**Kick-off: cave exploration rover**

The cave research group needs a wheeled rover that follows a lava-tube wall and records it with cameras and a spectrometer. People carrying the instruments by hand can't hold distance and angle for hours. We build two a year.

**Where it goes**
- Standing on level ground, at any steering or viewing angle: at most 2.1 m long, 2.5 m wide and 1.2 m high.
- At most 350 kg, for the winch at the cave mouth.
- 25° slopes of loose rock; 0.8 m/s on the level.
- All wheels stay loaded where the ground along one side rises 0.4 m between front and rear wheel while the other side falls as much.
- It straddles a 0.25 m rock.
- With one wheel in the air, each side's running gear holds 900 N m about its mid-point.
- It turns on the spot, and moves straight sideways to or from the wall.
- Dripping water, dust, darkness.

**What it carries**
- The science set, about 7 kg: two reflex cameras, a depth camera, a near-infrared spectrometer with its lamp head, and a range finder. Leave room for 5 kg more.
- The set looks at a wall 0.75 m away, and 40° up and down from level.

**Power and safety**
- 2.5 hours at an average of 700 W. The site's chargers are for 48 V.
- People work beside it. No single wiring fault may keep it driving after a stop. It must hold on the slope without power, and a dead rover must be towed out.

**Making it**
- Aim: €90,000 a rover, without the science set.
- We are a small machine and sheet-metal shop with one welder. There is no money for moulds or dies, and our deburring barrel takes nothing longer than 300 mm.

---

## What the cave asks of the wheels

I size the drives at the 350 kg limit. A 25° slope with a rolling resistance of 0.1 asks 350 × 9.81 × (0.423 + 0.091) = 1760 N. On 520 mm tyres that is 1760 × 0.26 / 4 = 115 N m a wheel.

Ground that differs by 0.4 m over a 1340 mm wheelbase tilts one side by asin(400/1340) = 17.4° up and the other as much down. Turning on the spot needs the wheels at atan(670/632) = 47°, and moving sideways needs 90°.

## Following the ground, and keeping clear of the wall

| Choice | Option | Result |
|---|---|---|
| Ground | Rigid frame | One wheel hangs in the air on twisted ground |
| | Sprung wheels | ±200 mm of stroke at each wheel, and the cameras sway |
| | **Two rockers, coupled by a differential** | ±20° of travel, all wheels loaded, no springs |
| Steering | Skid steering | Can't move sideways |
| | **Each wheel steered ±100°** | Does both moves |
| Instruments | On the body's edge | Face 300 from the middle, wall at 1050; a steered tyre reaches 892, so 158 is left |
| | **Pod hung outside the left wheels** | Face 1400 out, beyond every tyre |
| Leg's bearing | The steering reducer's own | About 580 N m (estimate), less than the drive's peak asks |
| | **Separate crossed roller bearing** | 2450 N m at rest |

Hands set how far out the pod hangs. Steered and rocked, a tyre sweeps a ball of 260 about the wheel's middle. With the pod's face only 1270 out, the front left tyre passes the wiring box by about 18 and can crush a hand there, and both left tyres pass the pod's frame by about 69; a hand needs 100 (ISO 13854). So the pod hangs 130 further out. The box then lies 286 outside the wheel's middle and 229 from the arc on which that rocks: √(229² + 286²) − 260 leaves 106. The frame, at 244 and 309, keeps 134.

The pod costs balance. It weighs about 35 kg at 1.23 m. The two packs sit to the right, but give back only 30 × 0.105 = 3 kg m of its 43. The pieces add up to about 299 kg, of which the left wheels carry about 61%.

## One actuator, eight times

The cost aim decides this: wheels and steering share a frameless 48 V motor, can, rotor hub and servo drive. The strain wave reducer's ratio and the output differ, and the wheel has a brake where the steering has a cable tube.

- **Wheel, 80 to 1:** 2.4 N m × 80 × 0.7 = 134 N m, held to the reducer's 118, against 115 needed. Peak is 265. At 2700 rpm it does 0.9 m/s. A spring-applied brake holds 2 × 80 = 160 N m; the slope asks 94.
- **Steering, 100 to 1:** 137 N m. The axis runs through the contact patch. A wheel with half the weight asks about 1720 N × 0.8 × 0.08 m = 110 N m.

The wheel's actuator sits in a 200 mm drum inside the 10 inch rim, 9.5 from the rim's well.

At peak drive the ground pushes with 265 / 0.26 = 1020 N, 0.59 m below the kingpin's bearing: 600 N m. So the bearing carries the leg, and twelve bushes pass torque alone from reducer to kingpin. A pin meets a stop at 105°.

## Rockers, pivots and stops

Each rocker is a welded box of 3 mm sheet, 162 wide and 228 deep at the pivot. With one wheel in the air, a moment of about 1200 N m gives some 8 MPa there, so strength there doesn't set the sheet; the cover screws need threads in it. Welds and tips are still to be worked out.

The pivot shaft is 50 mm steel with a 35 bore, through which two 13 mm corner cables pass. If the whole left share, 1.79 kN, went through it, the 159 mm overhang past the outer bearing would give 285 N m and 31 MPa.

At 900 N m a stop buffer at radius 100 takes 9 kN, or 7 MPa on its 40 mm face. Lug and yoke lead this past the differential.

Body, deck and pod weigh about 140 kg. With their centre 100 off the pivots and a factor of 2.5 for knocks, that is 343 N m, or 1.3 kN in each link on its 135 mm crank. The 110 mm wide bar is sized for stiffness.

## Hanging and tilting the pod

Two arms and two ties of 12.7 mm plate hold the pod. A 3 g knock fore and aft on 40 kg puts about 290 N on each; an arm alone, taken as 62 deep over its whole 589, would bend about 27 mm. Bent sheets over the ties and under the arms take this load in shear.

The tilt motor gives 20 N m. That turns a 21 kg box whose centre lies up to 97 mm off the axis. Its worm locks itself.

## Made without moulds or dies

| Pieces | Material | Process |
|---|---|---|
| Cans, rotor hubs, hub drums and their covers, pivot housings | 6061-T6 | turned, drilled |
| Kingpins, output hubs | 7075-T6 | turned |
| Legs, hub plates, steering housings, pivot pads, differential bar | 6061-T6 | milled |
| Rockers, braces, hood, hatches | 5052-H32 | laser-cut, some bent; rockers TIG welded |
| Body plates, deck | 6061-T6 | laser-cut or milled, tapped |
| Pivot shafts, bar pin | 42CrMo4 | turned, zinc plated |
| Bar bush | phosphor bronze | turned |
| Pod frame, deck posts | 6063-T5 slotted bar | sawn |
| Cable caps | PA12 | sintered |
| Gaskets | foam, EPDM | laser-cut |

Welding pulls the rockers, so steering seats and pivot faces are cut afterwards. On plates too long for the barrel, the edges that hands meet are broken on the mill or router.

Motors, reducers, drives, brakes, bearings, wheels, batteries and sensors are bought.

## Cables, stops and service

One cable runs to each corner, through pivot and conduit, with a plug at both ends. Five loose leads go on down the hollow kingpin and part at a connector behind the leg's cover, so a leg comes off with no wire cut.

Three buttons and a radio stop reach a safety relay on two channels. Separate paths cut the contactor, two torque-off channels, the brakes and the tilt motor. For towing, a 24 V battery lifts the brakes only while a pendant is held.

Build the actuators first, then legs, rockers and body. Slide in the rockers, fit differential, electronics and deck, then packs, pod and wheels. Packs come down through the floor on their doors; the main and branch fuses lie under a roof hatch.

## Check against the brief

- **Size: met.** 1860 long of 2100; 2376 wide of 2500, with the box tilted and the wheels at 90°; 1030 high of 1200.
- **Mass: met by the sum,** about 299 kg of 350, and to be weighed. My budget of 260 is missed by 39: legs, rockers and body plates must get lighter.
- **Speed: met,** 0.9 m/s against 0.8.
- **25° slope: torque met on four wheels** if the rolling resistance is 0.1: 118 N m each against 98 at 299 kg and 115 at 350 kg. That resistance is a guess and must be measured; if it is above about 0.2 at 299 kg, the reducer must be larger. At 299 kg three wheels alone need 131 N m each, above the rating but below peak. Grip is to be tested.
- **Uneven ground: met,** 20° against 17.4°.
- **0.25 m rock: met under body and pod,** with 287 under the lower brace. Beside each tyre the hub hangs at 152, so the driver must centre the rock.
- **900 N m: to be tested.** Of the stop, only the buffer is worked out, at 7 MPa. At 299 kg with the pod's offset, the left rocker could see about 1200 N m, or 9.5 MPa on its buffer. Lug, yoke, dowels and screws must be worked out for that.
- **Turning and sideways: met,** ±100° against 47° and 90°.
- **Instruments: met.** ±45° against 40°, nothing between the face and a wall 0.75 m away, and a 25 mm grid of holes for 5 kg more.
- **Running time: met with new packs,** 2 × 48 × 22 = 2112 Wh against 1750; under 83% of capacity they must be replaced. The 48 V packs charge through a socket on the front, at 10 A and 56.8 V at most; I have to ask whether the site's chargers keep to that.
- **Drips, dust and darkness: missed at the pod,** elsewhere to be tested. Gaskets, grommets, a vent filter, two light bars and LED strips are in place. The wiring box's two cable holes and its fan holes are open, and so are the instrument box's front and the free holes of its grid; they need seals, a filter, a window and plugs.
- **Stop, holding, towing:** brake torque met, 160 against 94 N m; the stop circuit is to be worked through fault by fault, then tested with grip and towing.
- **Cost: not costed.** The shared actuator, bought wheels, sheet rockers and slotted bar serve it; the parts list must be priced.

Still open:
- The body is held in pitch by about 820 N m a degree (estimate), so pictures may blur on the move. If a drive shows that, bar and rear wall must be stiffened.
- Steering has no brake; whether the wheels keep their angle without power is to be tested. The tilt has limit switches but needs a hard stop, which isn't drawn yet.
- Eight drives at 15 A could ask 120 A of a 100 A fuse, so the computer limits them, which a full-load run has to prove.

Two other gaps stay under the 100 a hand needs. As the left rocker tilts to 20°, its gap to the pod's arms and ties closes from 77 to 27. A rear tyre, raised as far and steered, passes the end of the differential bar by about 38. Both can crush a hand, so before release guards must keep hands out of them. The model doesn't have these guards yet.

design.py (build123d, millimetres) builds the pieces and their assembly, and ends with product, the parts list, where each made piece names the folder of its shop programs. Its other words: bodies: what moves as one, the first standing still; joins: how the copies of a body hold; joints: a tree, each at 0 in the pose drawn; stops: copies that meet at the end of a range; loops: pins that close a linkage; couples: gears, screws, belts and cables; rolls: how it runs on the floor; cables: drawn only; order: each copy with the way it comes from, and how far; show: about six seconds of the product at work; along: threaded on before the wire is fixed; yearly: how many are made in a year; spec: the ratings, loads, sizes and flows of such a product; drives: what moves each axis; tools: tool points with their payload. Part 1 of 6:

FILE: design.py
"""Cave rover: four driven and steered wheels on two coupled rockers, with a tilting instrument pod on its left side."""
import math
from collections import namedtuple
from functools import cache, partial

from build123d import *


# ---------------------------------------------------------------- sizes
# Stock sheet and plate
THIN = 1.52
SHEET = 3.04
PLATE = 4.76
QUARTER = 6.35
SIDE_T = 7.94
THICK = 9.53
HALF_INCH = 12.7
PITCH = {3: 0.5, 4: 0.7, 5: 0.8, 6: 1, 6.35: 1.27, 8: 1.25, 10: 1.5, 12: 1.75}
TAP_DRILL = {3: 2.5, 4: 3.3, 5: 4.2, 6: 5, 6.35: 5.1, 8: 6.8, 10: 8.5, 12: 10.2}
CLEAR = {3: 3.4, 4: 4.5, 5: 5.5, 6: 6.6, 8: 9, 10: 11, 12: 13}
SLIP = 0.04  # play of pilots and bonded seats
FOAM_T, FOAM_SQUEEZED = 1.5, 1  # closed-cell gaskets
RACEWAY = 3  # depth of the groove in the large bearings
EDGE_BREAK = 0.3  # chamfer on the cut edges of plates that a hand meets
REAM_RUN = 2  # the drill goes so much deeper than the reamer

# Chassis
WHEELBASE = 1340
TRACK = 1264
AXLE_Z = 260
PIVOT_Z = 545
ROCK, STEER, TILT = 20, 100, 45  # travel each way
STEER_STOP = STEER + 5  # where the stop pin meets its plate
WHEEL_TURN = -20

# Actuator: z is 0 at the reducer's seat and points to the output
REDUCER_D = 147
REDUCER_FLANGE = 11
REDUCER_BODY = 115
REDUCER_DEPTH = 32.5
REDUCER_PCD = 132
OUTPUT_Z = 25
OUTPUT_D = 97
OUTPUT_PCD = 72
OUTPUT_PROUD = 1
OUTPUT_RECESS_D, OUTPUT_RECESS = 49, 1
INPUT_Z = -39.5
INPUT_D = 54
INPUT_PCD = 45
INPUT_SHAFT = 44
INPUT_BORE = 36
STATOR_D = 100
STATOR_BORE = 75
STACK = 15
WINDING = 6
STATOR_Z = -55
ROTOR_D = 73.8
ROTOR_BORE = 62
ROTOR_L = 19
CAN_FLANGE = 6
CAN_PILOT = 123
CAN_STEP = -37
CAN_D = 108
CAN_FLOOR = -64
CAN_END = -70
CAN_HOLE = 24
LEAD_Z = -59.5
HALL_ANGLE = 20
ROTOR_WEB = INPUT_Z - 6
ROTOR_END = STATOR_Z - 2
HUB_D = 96
HUB_T = 14
HUB_PCD = 56
SPIGOT_D = 32
SPIGOT_H = 3
HUB_GRIP = 6
HUB_PILOT = 0.9  # it centres the hub in the recess of the reducer's output
HUB_Z = OUTPUT_Z + HUB_T
DOWEL_D = 6
DOWEL_L = 16
DOWEL_OUT = 6
DOWEL_ANGLE = 30
TUBE_D = 20
TUBE_WALL = 2
ENCODER_D = 39
ENCODER_Z = -61.5
ENCODER_T = 5
READER_T = 2
READER_LEAD_Z = -62.3
BRAKE_D = 76
BRAKE_L = 37
BRAKE_PCD = 66
BRAKE_BORE = 10
BRAKE_FLANGE = 4
BRAKE_STEP = -68
BRAKE_TIP = -94
BRAKE_KEY_Z = -83
BRAKE_KEY, TILT_KEY = (3, 12, 1.8), (5, 25, 3)  # DIN 6885: width, length, depth in the shaft
MOUNT_T = 13  # the wall that an actuator is screwed to
DRIVE = (30, 84, 22)
PLUG = (16, 18, 14)
MOTOR_PLUG, OUT_PLUG, IN_PLUG = -22, 0, 22  # along the drive

# Kingpin of a steering actuator: its own crossed roller bearing carries the leg, and the reducer gives it torque alone.
# The bearing bears 2450 N m of tilt at rest
KING_BEARING = (90, 130, 16)  # RB 9016
KING_SHOULDER_D, KING_LIP_D = 98, 117
KING_TOP, KING_SEAT = OUTPUT_Z + 0.5, OUTPUT_Z + 4
KING_Z = KING_SEAT + KING_BEARING[2]
BEARING_NIP = 0.2  # the rings, up to 0.1 under their width, stand proud of kingpin and carrier, so that leg top and clamp ring squeeze them
KING_FACE = KING_Z - BEARING_NIP
DRIVE_BUSH_D, DRIVE_BUSH_L = 10, 10  # on the reducer's output; the kingpin slides and tilts freely on them
CLAMP_D, CLAMP_PCD, CLAMP_SCREWS, CLAMP_RELIEF = 150, 138, 16, 1  # the ring that holds the bearing in shows under the housing

# Wheel: the seat of its actuator lies SEAT_W outboard of the tyre's middle
SEAT_W = 25
TYRE_R = AXLE_Z
KNOB_H = 11
KNOBS = 28
SIDEWALL_RIBS, SIDEWALL_RIB_R = [(153, 76.5), (196, 80.5)], 2
BEAD_R, RIM_R, RIM_PCD, RIM_T = 127, 141, 156, 3  # 10 inch all-terrain rim, 4/156
STAR_T = 15
STAR_PAD = 7  # the lobes are thicker on the rim's side, for the wheel bolts' threads
RIM_BORE = 100
RIM_SEAT = (17, 12, 2)  # 60 degree cone seat: mouth, hole, height of its boss
RIM_BOLT_L = 20
STAR_POINT = 168
STAR_WAIST = 36
STAR_TIP_R = 17
STAR_WAIST_R = 28
STAR_EDGE = 3
DRUM_D = 200
DRUM_BORE = 190
DRUM_END = -107
DRUM_FLANGE = 15
COVER_D = 215
COVER_T = 12
COVER_PCD = 203
COVER_SCREWS = 24
COVER_SPIGOT = 8
SEAL_BORE = 185.5
SEAL_CORD = 2.5
GROOVE_D = 186
GROOVE_W = 3.15
COVER_TOP = DRUM_END + COVER_SPIGOT
WHEEL_DRIVE_Y = 64
HUB_HOLE_D = 18
STRAND_D, STRANDS, STRAND_PCD = 3.5, 5, 7.5  # the loose bundle that runs down each leg

# Leg: y points outboard, z is 0 at the axle
LEG_FACE = SEAT_W + DRUM_END - COVER_T
LEG_BACK = -150
LEG_HALF = 52
LEG_FLARE = 85
LEG_TOP = 285
LEG_KNEE = 105
LEG_TOE = -45
LEG_LAND = 3
CHANNEL_W = 48
CHANNEL_FLOOR = 8
LEG_POCKET_W, LEG_POCKET_Z, LEG_POCKET_R, LEG_POCKET_DEPTH = 84, (115, 265), 20, 3  # in the face towards the tyre
LEG_CABLE_Z = 62
LEG_PLUG_D, LEG_PLUG_L, LEG_PLUG_Z = 15, 45, 170  # each half of the leg's connector passes the cable tube's 16 and the hub cover's 18
CLIP_T, CLIP_W, CLIP_X, CLIP_Z = 1.5, 12, 16, 150
LEG_WIRE_Y = LEG_FACE - CHANNEL_FLOOR - CLIP_T - LEG_PLUG_D / 2
LEG_GRIP = 8
LEG_FOOT = [(x * s, z) for x, z in ((38, 68), (70, -12)) for s in (-1, 1)]
LEG_HEAD = [(x, y) for x in (-36, 36) for y in (-108, -132)]
FOOT_DOWELS = [(x, 22) for x in (-62, 62)]
HEAD_DOWELS = [(x, -120) for x in (-36, 36)]
CROWN_T = 43
CROWN_R = 66
CROWN_BEVEL = 28
CROWN_WEDGE = -30
CROWN_LIP = 19
CROWN_SLOT = (12, 28)
CROWN_SEAT = KING_Z - HUB_Z  # its boss meets the kingpin's bearing so far below its top
CROWN_RELIEF_D, CROWN_RELIEF = CLAMP_D + 6, 14.5  # room for the steering stop
CROWN_GRIP = 12
CROWN_LEG_GRIP = 10
STOP_PIN_D, STOP_PIN_L, STOP_PIN_OUT, STOP_PIN_R = 8, 20, 7.5, 53.5
CROWN_Z = AXLE_Z + LEG_TOP + CROWN_T
LEG_COVER_SCREWS = [(x, z) for x in (-38, 38) for z in (130, 260)]

# Steering housing: x points to the rocker's middle, z is 0 at its underside
NOSE_Z = 592
NOSE_R = 78
NOSE_L = 110
NOSE_H = 108
NOSE_WALL = 7
NOSE_SKIRT = 4
NOSE_SEAT = CROWN_Z + HUB_Z - NOSE_Z
NOSE_FLOOR = NOSE_SEAT + CAN_FLANGE
NOSE_WINDOW_Z = NOSE_FLOOR + MOUNT_T + DRIVE[2] + PLUG[2] / 2  # in line with the drive's angled plug
NOSE_WINDOW_D, CORNER_CABLE_D = 30, 13
NOSE_CORNER = 12
NOSE_DRAIN_D, NOSE_DRAINS = 5, [(90, y) for y in (-56, 56)]  # from the motor room's floor into the open skirt
NOSE_SCREW = (105, 60)  # through the rocker's side: it places the housing for welding
STEER_DRIVE_X = 85
LID_CABLE_X = 82
LID_SLOT = 20  # the lid lifts off over the loop of wires
LID_L = 108
LID_R = NOSE_R - NOSE_WALL / 2
LID_SCREWS = [(x, s * y) for x, y in ((-LID_R * math.cos(math.pi / 6), LID_R / 2), (0, LID_R), (80, LID_R)) for s in (-1, 1)]
CAP_X = 39
CAP_L = 128
CAP_W = 62
CAP_H = 55
CAP_WALL = 3
CAP_GRIP = 26
CAP_SCREWS = [(CAP_X, y) for y in (-17, 17)]

# Rocker: x and z from the pivot, y points inboard
ROCKER_END = WHEELBASE / 2 - NOSE_L
ROCKER_TOP = [(ROCKER_END, NOSE_Z + NOSE_H - PIVOT_Z), (465, NOSE_Z + NOSE_H - PIVOT_Z), (355, 115)]
ROCKER_BELLY = [(ROCKER_END, NOSE_Z - PIVOT_Z), (535, NOSE_Z - PIVOT_Z), (390, -80), (305, -113)]
ROCKER_INSIDE = 2 * NOSE_R
ROCKER_HALF = NOSE_R + SHEET
ROCKER_LAP = 14  # the sides reach over the steering housings
SIDE_BLANKS = [(s * x, z) for s in (-1, 1) for x, z in ((548, 144), (524, 144), (510, 52), (489, 27), (417, -26), (345, -75), (321, -90))]  # screws close the welding jig's holes
TOP_BLANKS = [(s * x, y) for s in (-1, 1) for x in (225, 335) for y in (-66, 66)]
TIP_HATCH_X = 516
TIP_HATCH = (86, ROCKER_INSIDE)
TIP_HATCH_SCREWS = [(x, y) for x in (-30, 30) for y in (-66, 66)]
TIP_HOLE = (100, 56)
HAND_HOLE_D, HAND_HOLE_PCD, HAND_COVER_D = 100, 116, 130  # opposite the pivot's bore
CONDUIT_D, CONDUIT_WALL, CONDUIT_X, CONDUIT_Z = 32, 1.5, (60, 440), 60
PAD_HALF = 70
PAD_TOP = 108
PAD_T = 20
PAD_PILOT = 60
PAD_PCD = 96
CRANK, CRANK_EAR = 135, 20
PAD_Y = TRACK / 2 - ROCKER_HALF - PAD_T
BULKHEADS = (-290, SHEET / 2 - PAD_HALF, PAD_HALF - SHEET / 2, 290)
BULKHEAD_HOLE = (100, 60)
BULKHEAD_HOLE_Z = -30

# Rocker pivot and differential
SHAFT_D = 50
SHAFT_BORE = 35
SHAFT_FLANGE_D = 120
SHAFT_FLANGE = 12
SHAFT_SHOULDER = 50
PIVOT_BEARING, LOCK_NUT = (50, 80, 16), (70, 11)  # 6010 and KM10, M50 x 1.5
TAB_WASHER_D, TAB_WASHER_T, TAB_SLOT = 74, 1.25, (6, 30, 3)  # MB10, and the shaft's slot for it: width, length, depth
PIVOT_FLOAT = 1  # the outer bearing places the rocker; the inner one floats in its seat
BEARING_SPACER_D = 57  # the nut's 150 N m go through it and the inner rings to the shaft's shoulder, and not through the balls
PIVOT_D = 112
PIVOT_PILOT = 92
PIVOT_SPIGOT = 6
PIVOT_FLANGE_D = 146
PIVOT_FLANGE = 12
PIVOT_PCD = 129
PIVOT_BORE = 73
YOKE_D = 120
YOKE_T = 25
YOKE_PCD = 96
YOKE_GRIP = 16
HORN_R = 122
HORN_T = 46
HORN_STEP = -61
LUG = (60, 60, 48)
LUG_Y = -94
LUG_R = 100
BUFFER_D = 40  # 900 N m is 9 kN and 7 MPa on it: it gives 1.2, or 0.7 degrees
BUFFER_H = 10
BUFFER_Z = 26
LUG_SCREWS = [(0, y) for y in (-74, -98)]
LUG_DOWELS = [(x, -86) for x in (-19, 19)]
STOP_DOWEL_D, STOP_DOWEL_L, STOP_DOWEL_OUT = 8, 20, 8  # they carry the stops' load from the pad to the body's side
# Each link meets about 1.3 kN/mm in bar, rear wall and joints together: 820 N m a degree hold the body in pitch
BAR_X = 560
BAR_Y = 450
BAR_T = 25.4
BAR_W = 110
BAR_END = 26
BALL_D = 22.23
BALL_W = 16
ROD_END_L = 50
ROD_END_THREAD = 22
SPACER_L = 11
LINK_Y = PAD_Y - SPACER_L - BALL_W / 2
LINK_SPAN = math.hypot(BAR_X, LINK_Y - BAR_Y)
LINK_ANGLE = math.degrees(math.atan2(LINK_Y - BAR_Y, BAR_X))  # the links close in, so that the bar clears the steered rear wheels
LINK_L = round(LINK_SPAN) - 2 * ROD_END_L + 36
LINK_THREAD = 32
BAR_Z = CRANK - BALL_W / 2 - SPACER_L - BAR_T / 2
BUSH_D = 28
BUSH_L = BAR_T + 4
PIN_D = 20
PIN_THREAD = 26
PIN_HEAD_D, PIN_HEAD_H, PIN_FLATS = 28, 6, 24
CLEVIS_W = 70
CLEVIS_WALL = 10
CLEVIS_BASE = 14
CLEVIS_FILLET = 10
CLEVIS_GAP = BUSH_L + 0.4
CLEVIS_L = 100
CLEVIS_STEP = 4  # a flat of the pin's head lies against it
CLEVIS_H = CLEVIS_GAP + 2 * CLEVIS_WALL
CLEVIS_SCREWS = [(y, z) for y in (-24, 24) for z in (-9, 9)]
RIB_L, RIB_DEPTH, RIB_END = 590, 60, 26  # on the rear wall under the clevis: it takes the links' pull out to the body's sides
RIB_Z = BAR_Z - CLEVIS_H / 2 - 0.5 - HALF_INCH / 2
RIB_SCREWS = [s * y for s in (-1, 1) for y in (20, 70, 135, 200, 265)]

# Body: z from the pivot
BODY_FRONT, BODY_REAR, BODY_HALF, BODY_LOW, BODY_HIGH = -262, 480, 300, -67, 155
BODY_EDGE = BODY_HALF - HALF_INCH / 2
CLEVIS_STEP_X = BAR_X - BODY_REAR - PIN_FLATS / 2 - 0.1
BODY_SCREWS_X = (-140, -65, 0, 65, 160, 300, 440)
BODY_SCREWS_Z = (-30, 44, 133)
END_SCREWS_Y = (-150, -50, 50, 150)  # in the edges of the rear wall, and in the front wall's lower edge, which carries the floor beside the packs
ROOF_Z = PIVOT_Z + BODY_HIGH + PLATE
PIVOT_L = PAD_Y - SHAFT_SHOULDER - BODY_HALF
SHAFT_L = SHAFT_SHOULDER + PIVOT_L + PIVOT_SPIGOT + TAB_WASHER_T + LOCK_NUT[1] + 3
TAB_Z = SHAFT_SHOULDER + PIVOT_L + PIVOT_SPIGOT
TAB_SLOT_Z = SHAFT_L - 4
BEARING_SPACER_L = PIVOT_L + PIVOT_SPIGOT - 2 * PIVOT_BEARING[2]
ROOF_HOLE_D, FRONT_HOLE_D, SMALL_HOLE_D = 32, 30, 22  # for grommets
ROOF_CABLE_HOLES = [(60, -255), (-235, 20), (200, 0)]
FRONT_CABLE_HOLE = (-225, 105)
ROOF_HATCH_X = 368  # over the fuses and the safety relay
ROOF_HATCH, ROOF_OPENING = (188, 492), (156, 460)
ROOF_HATCH_SCREWS = [(x, y) for x in (-86, 86) for y in (-180, -60, 60, 180)] + [(0, y) for y in (-238, 238)]
GASKET_T, GASKET_SQUEEZED = 1.5, 1.25
ROOF_STOP_AT = (-206, 268)
VENTS, VENT_PITCH, VENT, VENT_FILTER = 10, 22, (120, 8), (236, 150, 5)
BATTERY = (300, 230, 165)
BATTERY_AT = [(-85, 105), (245, 105)]
BATTERY_SCREWS = [(x, y) for x in (-120, 120) for y in (-85, 85)]
DOOR = (BATTERY[0] + 22, BATTERY[1] + 48)  # each pack comes down through the floor on its door
DOOR_OPENING = (BATTERY[0] + 8, BATTERY[1] + 8)
DOOR_SCREWS = [(x, s * (DOOR[1] / 2 - 10)) for x in (-130, 0, 130) for s in (-1, 1)]
TRAY = (660, 230)
TRAY_AT = (100, -145)
MOUNT_H = 15
TRAY_MOUNTS = [(x, y) for x in (-315, 0, 315) for y in (-100, 100)]
FOOT, FOOT_T = 12, 3  # feet of the bought boxes
COMPUTER = (190, 150, 62)
SWITCH = (100, 64, 28)
CONVERTER = (96, 50, 30)
CONTACTOR = (56, 56, 60)
FUSE = (70, 28, 34)
BUS = (100, 36, 30)
CHARGE_FUSE = (40, 18, 26)
SAFETY_RELAY = (100, 45, 75)
BRANCH_FUSES, BRANCH_STUDS = (100, 40, 32), 6
CHOPPER, CHOPPER_AT, CHOPPER_GAP = (270, 130, 95), (310, 25), 15  # outside on the left wall, away from the packs, with air behind it
CHOPPER_HOLE_D, CHOPPER_HOLE = 26, (142, 25)
BUS_STUDS = 6
POLES = 15
ON_TRAY = {"Computer": (COMPUTER, [(-195, 0)]), "Ethernet switch": (SWITCH, [(-15, 48)]), "Converter": (CONVERTER, [(115, y) for y in (-70, -5, 60)]),
           "Contactor": (CONTACTOR, [(245, 72)]), "Main fuse": (FUSE, [(245, 22)]), "Fuse block": (BUS, [(245, -18)]),
           "Bus block": (BUS, [(245, -65)]), "Charge fuse": (CHARGE_FUSE, [(245, -100)])}
ON_FLOOR = {"Safety relay": (SAFETY_RELAY, (436, 40)), "Branch fuse block": (BRANCH_FUSES, (428, 195))}  # crosswise, behind the packs
BOARD = (100, 70)
BOARD_T = 1.6
BOARD_SPACER = 15
BOARD_SCREWS = [(x, y) for x in (-45, 45) for y in (-30, 30)]
STOP_BOARD_AT = (-15, -40)
REAR_STOP_AT = (120, 10)
ISOLATOR_AT = (-120, 15)
RELEASE_AT = (-190, 25)
PENDANT, PENDANT_AT, PENDANT_GLAND_AT = (110, 40, 40), (15, -35), (-55, 20)
TOW_EYES = [(y, 10) for y in (-250, 250)]

# On the body's front
INVERTER = (260, 186, 93)
INVERTER_AT = (-55, 45)
INVERTER_SCREWS = [(y, z) for y in (-100, 100) for z in (-60, 60)]
INVERTER_RAIL_Y, INVERTER_RAIL_L = 22, 85
RADIO = (120, 56, 28)
RADIO_AT = (188, -25)
BUZZER_AT = (274, -52)
SOCKETS_AT = [(262, 117), (230, 112)]
RADIO_SCREWS = [(-40, 0), (40, 0)]
EARTH_AT = (-262, -25)
EARTH_LUG_T = 1.7
SENSOR_SHELF_AT = (240, 50)
SENSOR_SHELF_SCREWS = (-25, 25)
LAMP_L = 245
LAMP_H = 62
LAMP_DEPTH = 72
LAMP_BOSS_Z = 12
LAMP_SCREWS = (-40, 40)
LAMP_BEND = 7.5
LAMPS = {"Right": ((-268, 168, 726), 0, [(30, -35), (30, 35)]), "Left": ((-229, -396, 715), 26, [(50, 118), (85, 100)])}  # back's middle, splay, foot screws

# Sensor deck
DECK_Z = 880
DECK_FRONT = -215
DECK_REAR = 265
DECK_HALF = 228
DECK_NOTCH = (-80, 100)
DECK_POSTS = [(x, y) for x in (-68, 238) for y in (-210, 210)]
DECK_POST_L = DECK_Z - QUARTER - ROOF_Z
LOWER_DECK_Z = 798
HANGERS = [(x, y) for x in (-66, 170) for y in (-76, 76)]
HANGER_L = DECK_Z - QUARTER - LOWER_DECK_Z
LIDAR_AT = (93, 0)
LIDAR_D = 86
LIDAR_H = 150
LIDAR_DOME = 8
LIDAR_SCREWS = [(x, y) for x in (-25, 25) for y in (-25, 25)]
ANTENNA_AT, ANTENNA_D, ANTENNA_STUD = (85, 165), 185, 15.875  # 5/8-11 survey thread
CAMERA_X = -88
CAMERA_Y = 163
CAMERA_SIDE = 44
CAMERA_L = 55
CAMERA_SCREWS, C_MOUNT = [(14, 0), (41, 0)], (25.4, 0.794, 4)  # 1-32 lens thread: diameter, pitch, length
IMU = (56, 90, 62)
IMU_AT = (-10, 0)
RECEIVER = (76, 110, 48)
RECEIVER_AT = (100, 0)
REAR_CAMERA_Z = 812
REAR_CAMERA_SCREW = 28
PROBE_AT = (124, -221)
REMOTE = (150, 50, 50)
REMOTE_AT = (70, 262)

# Pod: y and z from the tilt axis, but for the arms, ties and their cables y from the rover's middle and z from the pivot
TILT_Y = -1296  # so far out that the left tyres, steered and rocked, leave 100 for a hand
TILT_Z = 632
BAR, SLOT, LIP, CORE = 25.4, 6.5, 2.2, 9.2  # one inch slotted profile
POD_HALF = 368
POD_OUT = -112
POD_IN = 420  # the rocker passes 163 from it
POD_LOW = -287
POD_H = 457.2
POD_X = POD_HALF - BAR / 2
POD_TOP = POD_LOW + POD_H
POD_ZS = (POD_LOW + BAR / 2, POD_TOP - BAR / 2)
POST_YS = (POD_OUT + BAR / 2, POD_IN - 43)
RAIL_Y = POD_IN - BAR / 2
SILL_Y = -35  # between the lower cross bars, behind the instruments' view at full tilt
CROSS_L = POD_IN - POD_OUT
POST_L = POD_H - 2 * BAR
RAIL_L = 2 * (POD_HALF - BAR)
ARM_X = 105
ARM_SCREWS = (-50, -10)
TIE_SCREWS = (110, 140)
ARM_Z, TIE_Z = (-252, -190), (192, 222)  # the rocker stops 27 short of them
ARM_KNEE, TIE_KNEE, TIE_END = -470, -480, -848
BRACE_W = 2 * ARM_X + HALF_INCH  # a sheet over the ties and one under the arms take the fore-and-aft load in shear
BRACE_GAP = 12  # to the body
BRACE_SCREWS = (0.12, 0.5, 0.88)  # along each flat
LOOM_X, LOOM_W, LOOM_H = -30, 28, 8  # the pod's cables, side by side on the upper brace
CABLE_TIES_Y = (-508, -810)
CONNECTOR, CONNECTOR_Y = (56, 44, 30), -585
WASHER = (6.4, 18, 1.6)  # ISO 7093: it bridges the slot
END_PLATE_Y = (-50, 100)
END_PLATE_SCREWS = (SILL_Y, 25, 85)
PANEL_Y = (102, POD_IN - 26)
PANEL_SCREWS = (145, POD_IN - 68)
END_PLATE_HOLES = [(y, z) for y in END_PLATE_SCREWS for z in POD_ZS]  # the first is the sill's
END_PLATE_SPARES = [(y, z) for y in END_PLATE_SCREWS for z in (-240, 127)] + [(0, 35), (28, -12), (51, -24), (-26, -13), (24, -40), (25, -73), (51, -87),
    (78, -40)]
END_PLATE_CABLE = (50, -55)
BRACKET = 40
BRACKET_T = 5
BRACKET_HOLE = 22
TILT_BEARING, TILT_HOUSING_D, TILT_HOUSING_T, TILT_PCD = (15, 32, 9), 76, 14, 62  # 6002
TILT_FLOAT = 0.5  # each way in its seat, for the sawn frame's length
STUB_FLANGE_D = 60
STUB_FLANGE = 8
STUB_PCD = 44
STUB_NECK = 20
STUB_SPIGOT_D, STUB_SPIGOT = 16, 4  # centres it in the box's side
GEAR_T = 45
COLLAR = 12
BOX_X = (-324, 279)
BOX_Y = (-104, 136)
BOX_HALF = 162
SHELF_Z = -134
OPENING_X = (-280, 226)
OPENING_Z = (-126, 120)
LED_W = 33
BOX_EDGES = (BOX_X[0] + SIDE_T / 2, BOX_X[1] - SIDE_T / 2)
BOX_SCREWS_Y = (-75, 15, 105)
BOX_SCREWS_Z = (-105, 10, 125)
GRID = 25
STUB_L = {"Front": POD_HALF + BOX_X[0] + 3, "Rear": POD_HALF + QUARTER + GEAR_T + COLLAR - BOX_X[1]}
TILT_KEY_Z = STUB_L["Rear"] - COLLAR - 20
CAMERA_RAIL_Y = (60, 110)
CAMERA_RAIL_Z = 7
RAIL_SCREWS_Y = (70, 100)
REFLEX_X = (-214, 19)
REFLEX_Y = 85
REFLEX_AXIS = 45
HEAD_SCREWS = [(x, y) for x in (-150, 25) for y in (0, 25)]
SPECTROMETER_SCREWS = [(x, y) for x in (100, 225) for y in (0, 50)]
DEPTH_CAMERA_SCREWS = [(-70, -60), (-40, -60)]
LAMP_SUPPLY_SCREWS = [(150, 5), (240, 5)]
RANGER_SCREWS = [(-86, 82), (-86, 98)]
BOX_CABLE_HOLE = (0, -60)
BOX_CABLE_D = 6
FIBRE_D, FIBRE_BEND = 7, 50  # the spectrometer's optical fibre, and its least bend radius
FIBRE_X = BOX_X[1] - SIDE_T - 5  # its loop turns beside the box's side
FIBRE_PLUG_X, FIBRE_PLUG_L = FIBRE_X - FIBRE_BEND - 6, 56  # the plug ends far enough from that side for the loop
BOX_TERMINALS, BOX_TERMINALS_AT = (75, 24, 22), (-230, 105)
WIRING_AT = (243, -44)
WIRING = (270, 336, 88)  # the steered tyre clears it by 106 at any rocker angle
WIRING_LID = 20
WIRING_WALL = 3
WIRING_BOSS = 7
WIRING_SOCKET = (-55, -WIRING[1] / 2, 70)
WIRING_TOP_HOLE = (0, WIRING[1] / 2, 55)
WIRING_SIDE_HOLE = (WIRING[0] / 2, -59, 78)
TOP_HOLE_D = 36
SIDE_HOLE_D = 10
KNOB_THREAD = 16
WIRING_CORNERS = [(s * (WIRING[0] / 2 - 11), t * (WIRING[1] / 2 - 11)) for s in (-1, 1) for t in (-1, 1)]
WIRING_SCREWS = [(x, y) for x in (-105, 105) for y in (-135, 135)]
WIRING_BOARDS = [(50, 85), (-62, -35), (50, -10)]
WIRING_TERMINALS = (0, -105)
TERMINALS = (175, 30, 26)
POD_FUSES, POD_FUSE_STUDS, POD_FUSES_AT = (90, 36, 30), 9, (-50, 70)
FAN_AT = (85, 46)
FAN_SCREWS = [(y, z) for y in (-35.75, 35.75) for z in (-35.75, 35.75)]
STOP_AT = (-318, 241)
TAG_YS = (-57, 95)
TARGET_BOSS = (24, 11)  # across flats, height
TARGET_BOSS_X = 12  # so that the box tilts past it
CRADLE_X = 95
CRADLE_W = 310
CRADLE_SCREWS = (-125, 125)
PAYLOAD = (280, 96, 137)
STRAP_X = 55
PAYLOAD_Y = POD_IN - 136
PAYLOAD_SCREWS = [(x, PAYLOAD_Y + 60) for x in (-100, 100)]

# ---------------------------------------------------------------- holes and helpers
UP, DOWN, XP, XN, YP, YN = (0, 0, 1), (0, 0, -1), (1, 0, 0), (-1, 0, 0), (0, 1, 0), (0, -1, 0)
BASE = (Align.CENTER, Align.CENTER, Align.MIN)
Holes = namedtuple("Holes", "points along d depth tap blind sink flat ream", defaults=[False])


def ring(pcd, count, start=0):
    return [(pcd / 2 * math.cos(a), pcd / 2 * math.sin(a)) for a in (math.radians(start + 360 * k / count) for k in range(count))]


def level(points, z):
    return [(x, y, z) for x, y in points]


def shifted(points, *origins):
    return [(x + u, y + v) for u, v in origins for x, y in points]


def turned(points, angle):
    c, s = math.cos(math.radians(angle)), math.sin(math.radians(angle))
    return [(x * c - y * s, x * s + y * c) for x, y in points]


def tapped(points, along, size, depth, blind=True, flat=False):
    return Holes(points, along, size, depth, True, blind, 0, flat)


def drilled(points, along, d, depth, sink=0):
    return Holes(points, along, d, depth, False, False, sink, False)


def reamed(points, along, d, depth, blind=True):
    return Holes(points, along, d, depth, False, blind, 0, False, True)


def tapped_through(points, size, t):
    return tapped(level(points, t), DOWN, size, t, blind=False)


def drill_size(holes):
    return TAP_DRILL[holes.d] if holes.tap else round(holes.d) - (0.5 if holes.d > 13 else 0.2) if holes.ream else holes.d


def drill_depth(holes):
    """Depth of the drill's full diameter under a blind thread or reamed seat."""
    return holes.depth + (REAM_RUN if holes.ream else 2 * PITCH[holes.d])


def feet(size):
    """Screw holes in the two feet of a bought box."""
    return [(s * (size[0] + FOOT) / 2, y) for s in (-1, 1) for y in ((-size[1] / 3, size[1] / 3) if size[1] > 120 else (0,))]


def cut(*sets):
    """Drills, countersinks, reams and taps sets of holes in the part being built."""
    for holes in sets:
        r = holes.d / 2
        section = [(0, 0), (holes.sink / 2, 0), (r, holes.sink / 2 - r)] if holes.sink else [(0, 0), (r, 0)]
        section += [(r, holes.depth)]
        if holes.blind:
            core, deep = drill_size(holes) / 2, drill_depth(holes)
            section += [(core, holes.depth), (core, deep), (0, deep if holes.flat else deep + core / math.tan(math.radians(59)))]
        else:
            section += [(0, holes.depth)]
        tool = Solid.revolve(Face(Wire.make_polygon([(u, 0, v) for u, v in section])), 360, Axis.Z)
        with Locations(*[Plane(p, z_dir=holes.along) for p in holes.points]):
            add(tool, mode=Mode.SUBTRACT)


def spin(section, mode=Mode.ADD):
    """Revolves a section of (radius, z) about z."""
    revolve(Face(Wire.make_polygon([(r, 0, z) for r, z in section])), Axis.Z, mode=mode)


def block(x, y, z, radius=0, about=Axis.Z, mode=Mode.ADD):
    """A box between limits, with the edges along one axis rounded."""
    box = Solid.make_box(x[1] - x[0], y[1] - y[0], z[1] - z[0], Plane((x[0], y[0], z[0])))
    add(box.fillet(radius, box.edges().filter_by(about)) if radius else box, mode=mode)


def rod(at, along, d, length, mode=Mode.ADD):
    add(Solid.make_cylinder(d / 2, length, Plane(at, z_dir=along)), mode=mode)


def span(size):
    return (-size / 2, size / 2)


def panel(x, y, radius=0, mode=Mode.ADD):
    """A rectangle between limits, in the sketch being built."""
    with Locations(((x[0] + x[1]) / 2, (y[0] + y[1]) / 2)):
        if radius:
            RectangleRounded(x[1] - x[0], y[1] - y[0], radius, mode=mode)
        else:
            Rectangle(x[1] - x[0], y[1] - y[0], mode=mode)


def pierce(points, d):
    with Locations(*points):
        Circle(d / 2, mode=Mode.SUBTRACT)


def outline(points, radius=0, plane=Plane.XY):
    """A face through corner points; radius rounds all corners, or is a list with one radius a corner."""
    face = Face(Wire.make_polygon([(x, y, 0) for x, y in points]))
    for (x, y), r in zip(points, radius if isinstance(radius, list) else [radius] * len(points)):
        if r:
            face = face.fillet_2d(r, [face.vertices().sort_by_distance((x, y, 0))[0]])
    return plane * (face if face.normal_at().Z > 0 else -face)


def fold(path, t, width, radius=0):
    """A bent strip, centred on y. path is one side of it in x and z, with the sheet on its left; the inside radius of each bend is t, unless it is given."""
    radius = radius or t
    ways = [math.atan2(b[1] - a[1], b[0] - a[0]) for a, b in zip(path, path[1:])]
    turns = [0] + [(b - a + math.pi) % math.tau - math.pi for a, b in zip(ways, ways[1:])] + [0]
    halves = [w + turn / 2 for w, turn in zip([ways[0]] + ways, turns)]
    top = [(x - t * math.sin(h) / math.cos(turn / 2), z + t * math.cos(h) / math.cos(turn / 2)) for (x, z), h, turn in zip(path, halves, turns)]
    radii = [[0 if not turn else radius + t if turn * side > 0 else radius for turn in turns] for side in (1, -1)]
    extrude(outline(path + top[::-1], radii[0] + radii[1][::-1], Plane.XZ), amount=width / 2, both=True)


def whole(half):
    """A rocker line from its front end to its rear end."""
    return [(-x, z) for x, z in half] + half[::-1]


# Bent strips: one side of each, with the sheet on its left
ROCKER_TOP_PATH, ROCKER_BELLY_PATH = whole(ROCKER_TOP)[::-1], whole(ROCKER_BELLY)
LEG_SLOPE = (LEG_FACE - LEG_LAND - LEG_BACK) / (LEG_KNEE - LEG_TOE)
LEG_COVER_PATH = [(LEG_BACK + LEG_SLOPE * 86, LEG_KNEE - 88), (LEG_BACK, LEG_KNEE - 2), (LEG_BACK, LEG_TOP + 5),
                  (LEG_BACK + CROWN_BEVEL, LEG_TOP + CROWN_T + 0.6), (-NOSE_R - 4, LEG_TOP + CROWN_T + 0.6)]
HOOD_PATH = [(BOX_Y[1], SHELF_Z - PLATE), (BOX_Y[1], BOX_HALF), (BOX_Y[0] + SHEET, BOX_HALF)]
CRADLE_PATH = [(PAYLOAD_Y, 0), (POD_IN - BAR, 0), (POD_IN - BAR, POD_TOP)]
SENSOR_SHELF_PATH = [(-62, 0), (0, 0), (0, 36)]
LAMP_BRACKET_PATH = {side: [(0, at[2] + LAMP_BOSS_Z + 12 - ROOF_Z), (0, 0), (max(x for x, y in foot) + 14, 0)] for side, (at, splay, foot) in LAMPS.items()}

LAMP_FEET = [p for at, splay, foot in LAMPS.values() for p in shifted(turned(foot, splay), at[:2])]
DOWEL_AT = ring(HUB_PCD, 1, DOWEL_ANGLE)[0]
DOWEL_SEAT, DOWEL_SOCKET = DOWEL_D - 0.02, (DOWEL_D + 0.1, DOWEL_OUT + 1)  # tight in the output hub, free in what is bolted to it
STUB_SCREWS = ring(STUB_PCD, 4, 45)
STOP_DOWEL_SEAT, STOP_DOWEL_HOLE = STOP_DOWEL_D - 0.02, STOP_DOWEL_D + 0.1
YOKE_DOWELS, PIVOT_DOWELS = ring(YOKE_PCD, 2, 30), [ring(PIVOT_PCD, 1, a)[0] for a in (-30, 30)]
INVERTER_RAIL_AT = (INVERTER_RAIL_Y, INVERTER_AT[1] - INVERTER[1] / 2 - BAR / 2)
FLOOR_UNIT_SCREWS = [p for size, at in ON_FLOOR.values() for p in shifted(turned(feet(size), 90), at)]
CONNECTOR_SCREWS = [(CONNECTOR_Y, -LOOM_X - x) for x, y in feet(CONNECTOR)]
DRIVE_SCREWS = [(0, s * (DRIVE[1] / 2 - 5)) for s in (-1, 1)]
READER_SCREWS = turned([(26, -9), (26, 9)], 180)
TRAY_SCREWS = [p for size, places in ON_TRAY.values() for p in shifted(feet(size), *places)]
BODY_PLAN_SCREWS = [(x, y) for x in BODY_SCREWS_X for y in (-BODY_EDGE, BODY_EDGE)]
REAR_PLAN_SCREWS = [(BODY_REAR - THICK / 2, y) for y in END_SCREWS_Y]
FRONT_PLAN_SCREWS = [(BODY_FRONT + QUARTER / 2, y) for y in END_SCREWS_Y]
BODY_END_SCREWS = [(y, z) for y in (-BODY_EDGE, BODY_EDGE) for z in BODY_SCREWS_Z]
POD_EDGE_Y = TILT_Y + RAIL_Y
POD_UNDER, POD_BENEATH_TOP = TILT_Z + POD_LOW - PIVOT_Z, TILT_Z + POD_TOP - BAR - PIVOT_Z
POD_TIP = POD_EDGE_Y - BAR / 2


def root_of_brace(root, knee):
    return (root[0] - BRACE_GAP, root[1] + (knee[1] - root[1]) * BRACE_GAP / (root[0] - knee[0]))


ARM_EDGE, TIE_EDGE = [(-BODY_HALF, BODY_LOW), (ARM_KNEE, ARM_Z[0])], [(-BODY_HALF, BODY_HIGH), (TIE_KNEE, TIE_Z[1])]
BRACE_PATH = {"Lower": [root_of_brace(*ARM_EDGE), ARM_EDGE[1], (POD_TIP + 5, ARM_Z[0])], "Upper": [(TIE_END + 4, TIE_Z[1]), TIE_EDGE[1], root_of_brace(*TIE_EDGE)]}


def brace_rows(which):
    """For each flat of a brace, its screws' places in y and z, and the way from the support into the sheet."""
    path = BRACE_PATH[which]
    return [([(a[0] + f * (b[0] - a[0]), a[1] + f * (b[1] - a[1])) for f in BRACE_SCREWS], ((a[1] - b[1]) / math.dist(a, b), (b[0] - a[0]) / math.dist(a, b)))
            for a, b in zip(path, path[1:])]


def brace_taps(which):
    return [tapped(level(row, HALF_INCH / 2), (-u, -v, 0), 6, 14.5) for row, (u, v) in brace_rows(which)]


# Sealing grommets: place and diameter of each cable's way
SQUEEZE = {"Hub": 0.75, "Lamp": 1.1, "Roof": 0.8, "Loom": 0.85, "Front": 0.95, "Chopper": 0.85}  # 11 per cent of the rubber round the ways
WAYS = {"Hub": [(*p, STRAND_D) for p in ring(STRAND_PCD, STRANDS)], "Lamp": [(0, 0, 4)],
        "Roof": [(*p, d) for p, d in zip(ring(21, 8), (4, 3, 4.5, 4, 4, 4, 4, 4))], "Loom": [(*p, d) for p, d in zip(ring(18, 5), (4, 7, 4.5, 4.5, 5))],
        "Front": [(*p, d) for p, d in zip(ring(16, 5), (5, 4, 4, 5, 4))], "Chopper": [(*p, d) for p, d in zip(ring(12, 3), (5, 5, 3))]}


def end_taps(length):
    return [tapped([(0, 0, 0)], UP, 6, 18, blind=False), tapped([(0, 0, length)], DOWN, 6, 18, blind=False)]


def cross_holes(along, heights):
    return drilled([(-along[0] * BAR / 2, -along[1] * BAR / 2, z) for z in heights], along, 6.4, BAR)


# Drilled and tapped holes of each piece, in its own coordinates
SIDE_HOLES = [tapped_through(ring(PIVOT_PCD, 6), 8, HALF_INCH), reamed(level(PIVOT_DOWELS, HALF_INCH), DOWN, STOP_DOWEL_SEAT, HALF_INCH, blind=False),
              *[tapped([(x, z, HALF_INCH / 2) for x in BODY_SCREWS_X], way, 6, 13) for z, way in ((BODY_LOW, YP), (BODY_HIGH, YN))],
              *[tapped([(x, z, HALF_INCH / 2) for z in BODY_SCREWS_Z], way, 6, 15.5) for x, way in ((BODY_FRONT + QUARTER, XP), (BODY_REAR - THICK, XN))]]
HOLES = {
    "Reducer output": [tapped(level(ring(OUTPUT_PCD, 12, 15), OUTPUT_Z), DOWN, 5, 7.5)],
    "Reducer input": [tapped(level(ring(INPUT_PCD, 6), INPUT_Z), UP, 4, 4.8, blind=False)],
    "Motor can": [drilled(level(ring(REDUCER_PCD, 12, 15), -CAN_FLANGE), UP, CLEAR[5], CAN_FLANGE),
                  tapped(level(ring(BRAKE_PCD, 3), CAN_END), UP, 4, CAN_FLOOR - CAN_END, blind=False),
                  tapped(level(READER_SCREWS, CAN_END), UP, 3, CAN_FLOOR - CAN_END, blind=False), drilled([(CAN_D / 2, 0, LEAD_Z)], XN, 7, 8),
                  drilled([(-CAN_D / 2, 0, READER_LEAD_Z)], XP, 3, 8),
                  drilled(level(ring(CAN_D, 1, HALL_ANGLE), LEAD_Z), (*ring(-2, 1, HALL_ANGLE)[0], 0), 3.5, 8)],
    "Rotor hub": [drilled(level(ring(INPUT_PCD, 6), INPUT_Z), DOWN, CLEAR[4], INPUT_Z - ROTOR_WEB)],
    "Output hub": [tapped(level(ring(HUB_PCD, 6), HUB_Z), DOWN, 8, HUB_T, blind=False), drilled(level(ring(OUTPUT_PCD, 12, 15), HUB_Z), DOWN, CLEAR[5], HUB_T)],
    "Kingpin": [tapped(level(ring(HUB_PCD, 6), KING_FACE), DOWN, 8, KING_FACE - KING_TOP, blind=False),
                reamed(level(ring(OUTPUT_PCD, 12, 15), KING_FACE), DOWN, DRIVE_BUSH_D, KING_FACE - KING_TOP, blind=False)],
    "Bearing carrier": [tapped(level(ring(REDUCER_PCD, 12, 15), REDUCER_FLANGE), UP, 5, 12), tapped(level(ring(CLAMP_PCD, CLAMP_SCREWS), KING_FACE), DOWN, 4, 11)],
    "Brake shaft": [drilled(level(ring(INPUT_PCD, 6), ROTOR_WEB), DOWN, CLEAR[4], BRAKE_FLANGE)],
    "Hub drum": [tapped(level(ring(REDUCER_PCD, 12, 15), -CAN_FLANGE), DOWN, 5, 9.3), tapped(level(ring(COVER_PCD, COVER_SCREWS), DRUM_END), UP, 4, 9.5)],
    "Hub cover": [drilled(level(ring(COVER_PCD, COVER_SCREWS), DRUM_END - COVER_T), UP, CLEAR[4], COVER_T, sink=9),
                  tapped([(x, -z, DRUM_END - COVER_T) for x, z in LEG_FOOT], UP, 8, 14),
                  drilled([(0, -LEG_CABLE_Z, DRUM_END - COVER_T)], UP, HUB_HOLE_D, COVER_T + COVER_SPIGOT),
                  tapped(level(shifted(turned(DRIVE_SCREWS, 90), (0, WHEEL_DRIVE_Y)), COVER_TOP), DOWN, 3, 7),
                  reamed([(x, -z, DRUM_END - COVER_T) for x, z in FOOT_DOWELS], UP, DOWEL_SEAT, DOWEL_L - DOWEL_OUT)],
    "Hub plate": [drilled(level(ring(HUB_PCD, 6), 0), UP, CLEAR[8], STAR_T), tapped(level(ring(RIM_PCD, 4), -STAR_PAD), UP, 10, 17.3, flat=True)],
    "Leg": [drilled([(x, LEG_FACE - LEG_GRIP, z) for x, z in LEG_FOOT], YP, CLEAR[8], LEG_GRIP),
            drilled([(0, LEG_FACE - CHANNEL_FLOOR, LEG_CABLE_Z)], YP, HUB_HOLE_D + 4, CHANNEL_FLOOR),
            tapped([(x, LEG_BACK, z) for x, z in LEG_COVER_SCREWS], YP, 4, 8.5), tapped(level(LEG_HEAD, LEG_TOP), DOWN, 8, 22),
            reamed(level(HEAD_DOWELS, LEG_TOP), DOWN, DOWEL_SEAT, DOWEL_L - DOWEL_OUT), drilled([(x, LEG_FACE, z) for x, z in FOOT_DOWELS], YN, *DOWEL_SOCKET),
            tapped([(CLIP_X, LEG_FACE - CHANNEL_FLOOR, CLIP_Z)], YP, 4, CHANNEL_FLOOR - LEG_POCKET_DEPTH, blind=False)],

    "Leg top": [drilled(level(ring(HUB_PCD, 6), -CROWN_SEAT), DOWN, CLEAR[8], CROWN_GRIP),
                drilled(level(LEG_HEAD, CROWN_LEG_GRIP - CROWN_T), DOWN, CLEAR[8], CROWN_LEG_GRIP), drilled(level(HEAD_DOWELS, -CROWN_T), UP, *DOWEL_SOCKET),
                # the pin takes the seat that faces the rocker's end
                reamed(level(ring(2 * STOP_PIN_R, 2), -CROWN_RELIEF), DOWN, STOP_PIN_D - 0.02, STOP_PIN_L - STOP_PIN_OUT)],
    "Steering housing": [drilled(level(ring(REDUCER_PCD, 12, 15), NOSE_FLOOR), UP, CLEAR[5], MOUNT_T),
                         tapped(level(shifted(DRIVE_SCREWS, (STEER_DRIVE_X, 0)), NOSE_FLOOR + MOUNT_T), DOWN, 3, 7),
                         tapped(level(LID_SCREWS, NOSE_H), DOWN, 3, 8.5), drilled(level(NOSE_DRAINS, NOSE_FLOOR), UP, NOSE_DRAIN_D, MOUNT_T),
                         *[tapped([(NOSE_SCREW[0], s * NOSE_R, NOSE_SCREW[1])], (0, -s, 0), 4, 10.5) for s in (-1, 1)]],
    "Steering stop": [drilled(level(ring(CLAMP_PCD, CLAMP_SCREWS), 0), UP, CLEAR[4], QUARTER, sink=9)],
    "Rocker inner side": [tapped_through(SIDE_BLANKS, 3, SHEET)],
    "Rocker outer side": [tapped_through(SIDE_BLANKS, 3, SHEET), tapped_through(ring(HAND_HOLE_PCD, 6, 30), 4, SHEET)],
    "Rocker top": [tapped(level(TOP_BLANKS, ROCKER_TOP[-1][1]), DOWN, 3, SHEET, blind=False),
                   tapped(level(shifted(TIP_HATCH_SCREWS, (-TIP_HATCH_X, 0), (TIP_HATCH_X, 0)), ROCKER_TOP[0][1]), DOWN, 3, SHEET, blind=False)],
    "Steering lid": [tapped_through(CAP_SCREWS, 3, SHEET)],
    "Pivot pad": [tapped_through(ring(PAD_PCD, 6), 10, PAD_T), tapped_through([(0, CRANK)], 12, PAD_T), tapped_through(LUG_SCREWS, 10, PAD_T),
                  reamed(level(LUG_DOWELS, PAD_T), DOWN, STOP_DOWEL_SEAT, STOP_DOWEL_L - STOP_DOWEL_OUT)],
    "Stop lug": [drilled(level(LUG_SCREWS, LUG[2]), DOWN, CLEAR[10], LUG[2]), drilled(level(LUG_DOWELS, 0), UP, STOP_DOWEL_HOLE, LUG[2]),
                 *[tapped([(s * LUG[0] / 2, -LUG_R, BUFFER_Z)], (-s, 0, 0), 8, 11) for s in (-1, 1)]],
    "Stop yoke": [drilled(level(ring(YOKE_PCD, 6), YOKE_T), DOWN, CLEAR[8], YOKE_T), drilled(level(YOKE_DOWELS, YOKE_T), DOWN, STOP_DOWEL_HOLE, YOKE_T)],
    "Pivot shaft": [drilled(level(ring(PAD_PCD, 6), 0), UP, CLEAR[10], SHAFT_FLANGE)],
    "Pivot housing": [drilled(level(ring(PIVOT_PCD, 6), 0), UP, CLEAR[8], PIVOT_FLANGE), tapped(level(ring(YOKE_PCD, 6), PIVOT_L), DOWN, 8, 16),
                      drilled(level(PIVOT_DOWELS, 0), UP, STOP_DOWEL_HOLE, PIVOT_FLANGE),
                      reamed(level(YOKE_DOWELS, PIVOT_L), DOWN, STOP_DOWEL_SEAT, STOP_DOWEL_L - STOP_DOWEL_OUT)],
    "Differential bar": [tapped_through([(0, -BAR_Y), (0, BAR_Y)], 12, BAR_T)],
    "Rear rib": [tapped([(0, y, HALF_INCH / 2) for y in RIB_SCREWS], XP, 6, 17.5)],
    "Bar clevis": [tapped([(0, y, z) for y, z in CLEVIS_SCREWS], XP, 8, CLEVIS_BASE + CLEVIS_FILLET / 2, blind=False)],
    "Plain body side": SIDE_HOLES,
    "Body side": [*SIDE_HOLES, drilled([(x, z, HALF_INCH) for x in (-ARM_X, ARM_X) for z in ARM_SCREWS + TIE_SCREWS], DOWN, CLEAR[6], HALF_INCH),
                  tapped(level(shifted(feet(CHOPPER), CHOPPER_AT), HALF_INCH), DOWN, 5, 8.5)],
    "Body front": [tapped_through([(SENSOR_SHELF_AT[0] + y, SENSOR_SHELF_AT[1] + 24) for y in SENSOR_SHELF_SCREWS], 5, QUARTER),
                   tapped_through([BUZZER_AT], 6, QUARTER), tapped_through([EARTH_AT], 5, QUARTER),
                   drilled(level(BODY_END_SCREWS + [INVERTER_RAIL_AT], QUARTER), DOWN, CLEAR[6], QUARTER),
                   tapped([(y, BODY_LOW, QUARTER / 2) for y in END_SCREWS_Y], YP, 3, 8)],
    "Body rear": [drilled(level(BODY_END_SCREWS, THICK), DOWN, CLEAR[6], THICK),
                  drilled(level(shifted(CLEVIS_SCREWS, (0, BAR_Z)), THICK), DOWN, CLEAR[8], THICK),
                  *[tapped([(y, z, THICK / 2) for y in END_SCREWS_Y], way, 5, 13) for z, way in ((BODY_LOW, YP), (BODY_HIGH, YN))],
                  tapped_through(TOW_EYES, 10, THICK), tapped_through(shifted(feet(PENDANT), PENDANT_AT), 4, THICK),
                  drilled([(y, RIB_Z, THICK) for y in RIB_SCREWS], DOWN, CLEAR[6], THICK)],
    "Body floor": [tapped_through(shifted(TRAY_MOUNTS, TRAY_AT), 6, QUARTER),
                   drilled(level(BODY_PLAN_SCREWS, QUARTER), DOWN, CLEAR[6], QUARTER),
                   tapped_through(shifted(DOOR_SCREWS, *BATTERY_AT), 6, QUARTER), tapped_through(FLOOR_UNIT_SCREWS, 4, QUARTER),
                   drilled(level(REAR_PLAN_SCREWS, QUARTER), DOWN, CLEAR[5], QUARTER), drilled(level(FRONT_PLAN_SCREWS, QUARTER), DOWN, CLEAR[3], QUARTER)],
    "Body top": [tapped_through(LAMP_FEET, 5, PLATE), tapped_through(shifted(feet(REMOTE), REMOTE_AT), 4, PLATE),
                 drilled(level(BODY_PLAN_SCREWS, PLATE), DOWN, CLEAR[6], PLATE),
                 drilled(level(REAR_PLAN_SCREWS, PLATE), DOWN, CLEAR[5], PLATE), tapped_through(shifted(ROOF_HATCH_SCREWS, (ROOF_HATCH_X, 0)), 4, PLATE)],
    "Target plate": [drilled([(TARGET_BOSS_X, 0, 0)], UP, CLEAR[4], SHEET, sink=9)],
    "Target boss": [tapped([(0, 0, 0)], UP, 4, 8)],
    "Inverter rail": end_taps(INVERTER_RAIL_L)[:1],
    "Electronics tray": [tapped_through(TRAY_SCREWS, 4, PLATE), tapped_through(shifted(BOARD_SCREWS, STOP_BOARD_AT), 3, PLATE)],
    **{f"{side} lamp bracket": [drilled([(0, y, path[0][1] - 12) for y in LAMP_SCREWS], XP, CLEAR[6], PLATE)] for side, path in LAMP_BRACKET_PATH.items()},
    "Deck": [tapped_through([PROBE_AT], 4, QUARTER)],
    "Lower deck": [tapped_through(shifted(feet(IMU), IMU_AT) + shifted(feet(RECEIVER), RECEIVER_AT), 4, PLATE)],
    "Deck post": end_taps(DECK_POST_L),
    "Deck hanger": [tapped([(0, 0, 0)], UP, 5, 13), tapped([(0, 0, HANGER_L)], DOWN, 5, 13)],
    "Pod arm": [tapped([(-BODY_HALF, z, HALF_INCH / 2) for z in ARM_SCREWS], XN, 6, 14.5), tapped([(POD_EDGE_Y, POD_UNDER, HALF_INCH / 2)], YN, 6, 17),
                *brace_taps("Lower")],
    "Pod tie": [tapped([(-BODY_HALF, z, HALF_INCH / 2) for z in TIE_SCREWS], XN, 6, 14.5), tapped([(POD_EDGE_Y, POD_BENEATH_TOP, HALF_INCH / 2)], YN, 6, 17),
                *brace_taps("Upper")],
    "Upper brace": [tapped(level(CONNECTOR_SCREWS, TIE_Z[1]), UP, 4, SHEET, blind=False)],
    "Pod cross bar": [cross_holes(YP, [y - POD_OUT for y in POST_YS]), cross_holes(XP, [y - POD_OUT for y in (SILL_Y, RAIL_Y)])],
    "Pod post": end_taps(POST_L),
    "Pod rail": end_taps(RAIL_L) + [cross_holes(YP, [RAIL_L / 2 + x for x in (-ARM_X, ARM_X)])],
    "Pod sill": end_taps(RAIL_L),
    "End plate": [tapped_through(END_PLATE_SPARES, 6, QUARTER)],
    "Tilt housing": [tapped_through(ring(TILT_PCD, 3, 30), 5, TILT_HOUSING_T)],
    "Tilt shaft": [drilled(level(STUB_SCREWS, 0), UP, CLEAR[5], STUB_FLANGE)],
    "Box side": [tapped_through(STUB_SCREWS, 5, SIDE_T),
                 drilled(level([(y, CAMERA_RAIL_Z - THICK / 2) for y in RAIL_SCREWS_Y] + RANGER_SCREWS, SIDE_T), DOWN, CLEAR[4], SIDE_T),
                 tapped([(y, SHELF_Z, SIDE_T / 2) for y in BOX_SCREWS_Y], YP, 4, 9), tapped([(y, BOX_HALF - THIN, SIDE_T / 2) for y in BOX_SCREWS_Y], YN, 3, 8),
                 *[tapped([(y, z, SIDE_T / 2) for z in BOX_SCREWS_Z], way, 3, 8) for y, way in ((BOX_Y[0] + SHEET, XP), (BOX_Y[1] - THIN, XN))],
                 reamed([(0, 0, SIDE_T)], DOWN, STUB_SPIGOT_D, SIDE_T, blind=False)],
    "Box shelf": [drilled([(x, y, PLATE) for x in BOX_EDGES for y in BOX_SCREWS_Y], DOWN, CLEAR[4], PLATE),
                  tapped_through(shifted(feet(BOX_TERMINALS), BOX_TERMINALS_AT), 3, PLATE)],
    "Camera rail": [drilled([(x, REFLEX_Y, THICK) for x in REFLEX_X], DOWN, 6.6, THICK),
                    *[tapped([(x, y, THICK / 2) for y in RAIL_SCREWS_Y], way, 4, 10) for x, way in ((BOX_X[0] + SIDE_T, XP), (BOX_X[1] - SIDE_T, XN))]],
    "Board plate": [tapped_through(shifted(BOARD_SCREWS, *WIRING_BOARDS), 3, SHEET),
                    tapped_through(shifted(feet(TERMINALS), WIRING_TERMINALS) + shifted(turned(feet(POD_FUSES), 90), POD_FUSES_AT), 3, SHEET)],
    "Inverter case": [tapped(level(INVERTER_SCREWS, 0), UP, 5, 8)],
    "Battery": [tapped(level(BATTERY_SCREWS, 0), UP, 6, 13)],
    "Radio": [tapped(level(RADIO_SCREWS, 0), UP, 5, 8)],
    "Ground sensor": [tapped([(0, 0, 0)], DOWN, 5, 9)],
    "Light bar housing": [tapped([(0, y, LAMP_BOSS_Z) for y in LAMP_SCREWS], XN, 6, 11)],
    "Lidar base": [tapped(level(LIDAR_SCREWS, 0), UP, 5, 8)],
    "Camera body": [tapped(level(CAMERA_SCREWS, 0), UP, 3, 7)],
    "Reflex camera": [tapped([(0, 0, 0)], UP, 6.35, 6.5)],  # 1/4-20 tripod socket
    "Spectrometer head": [tapped(level(HEAD_SCREWS, 0), UP, 5, 9)],
    "Spectrometer base": [tapped(level(SPECTROMETER_SCREWS, 0), UP, 5, 9)],
    "Depth camera": [tapped(level(DEPTH_CAMERA_SCREWS, 0), DOWN, 4, 8)],
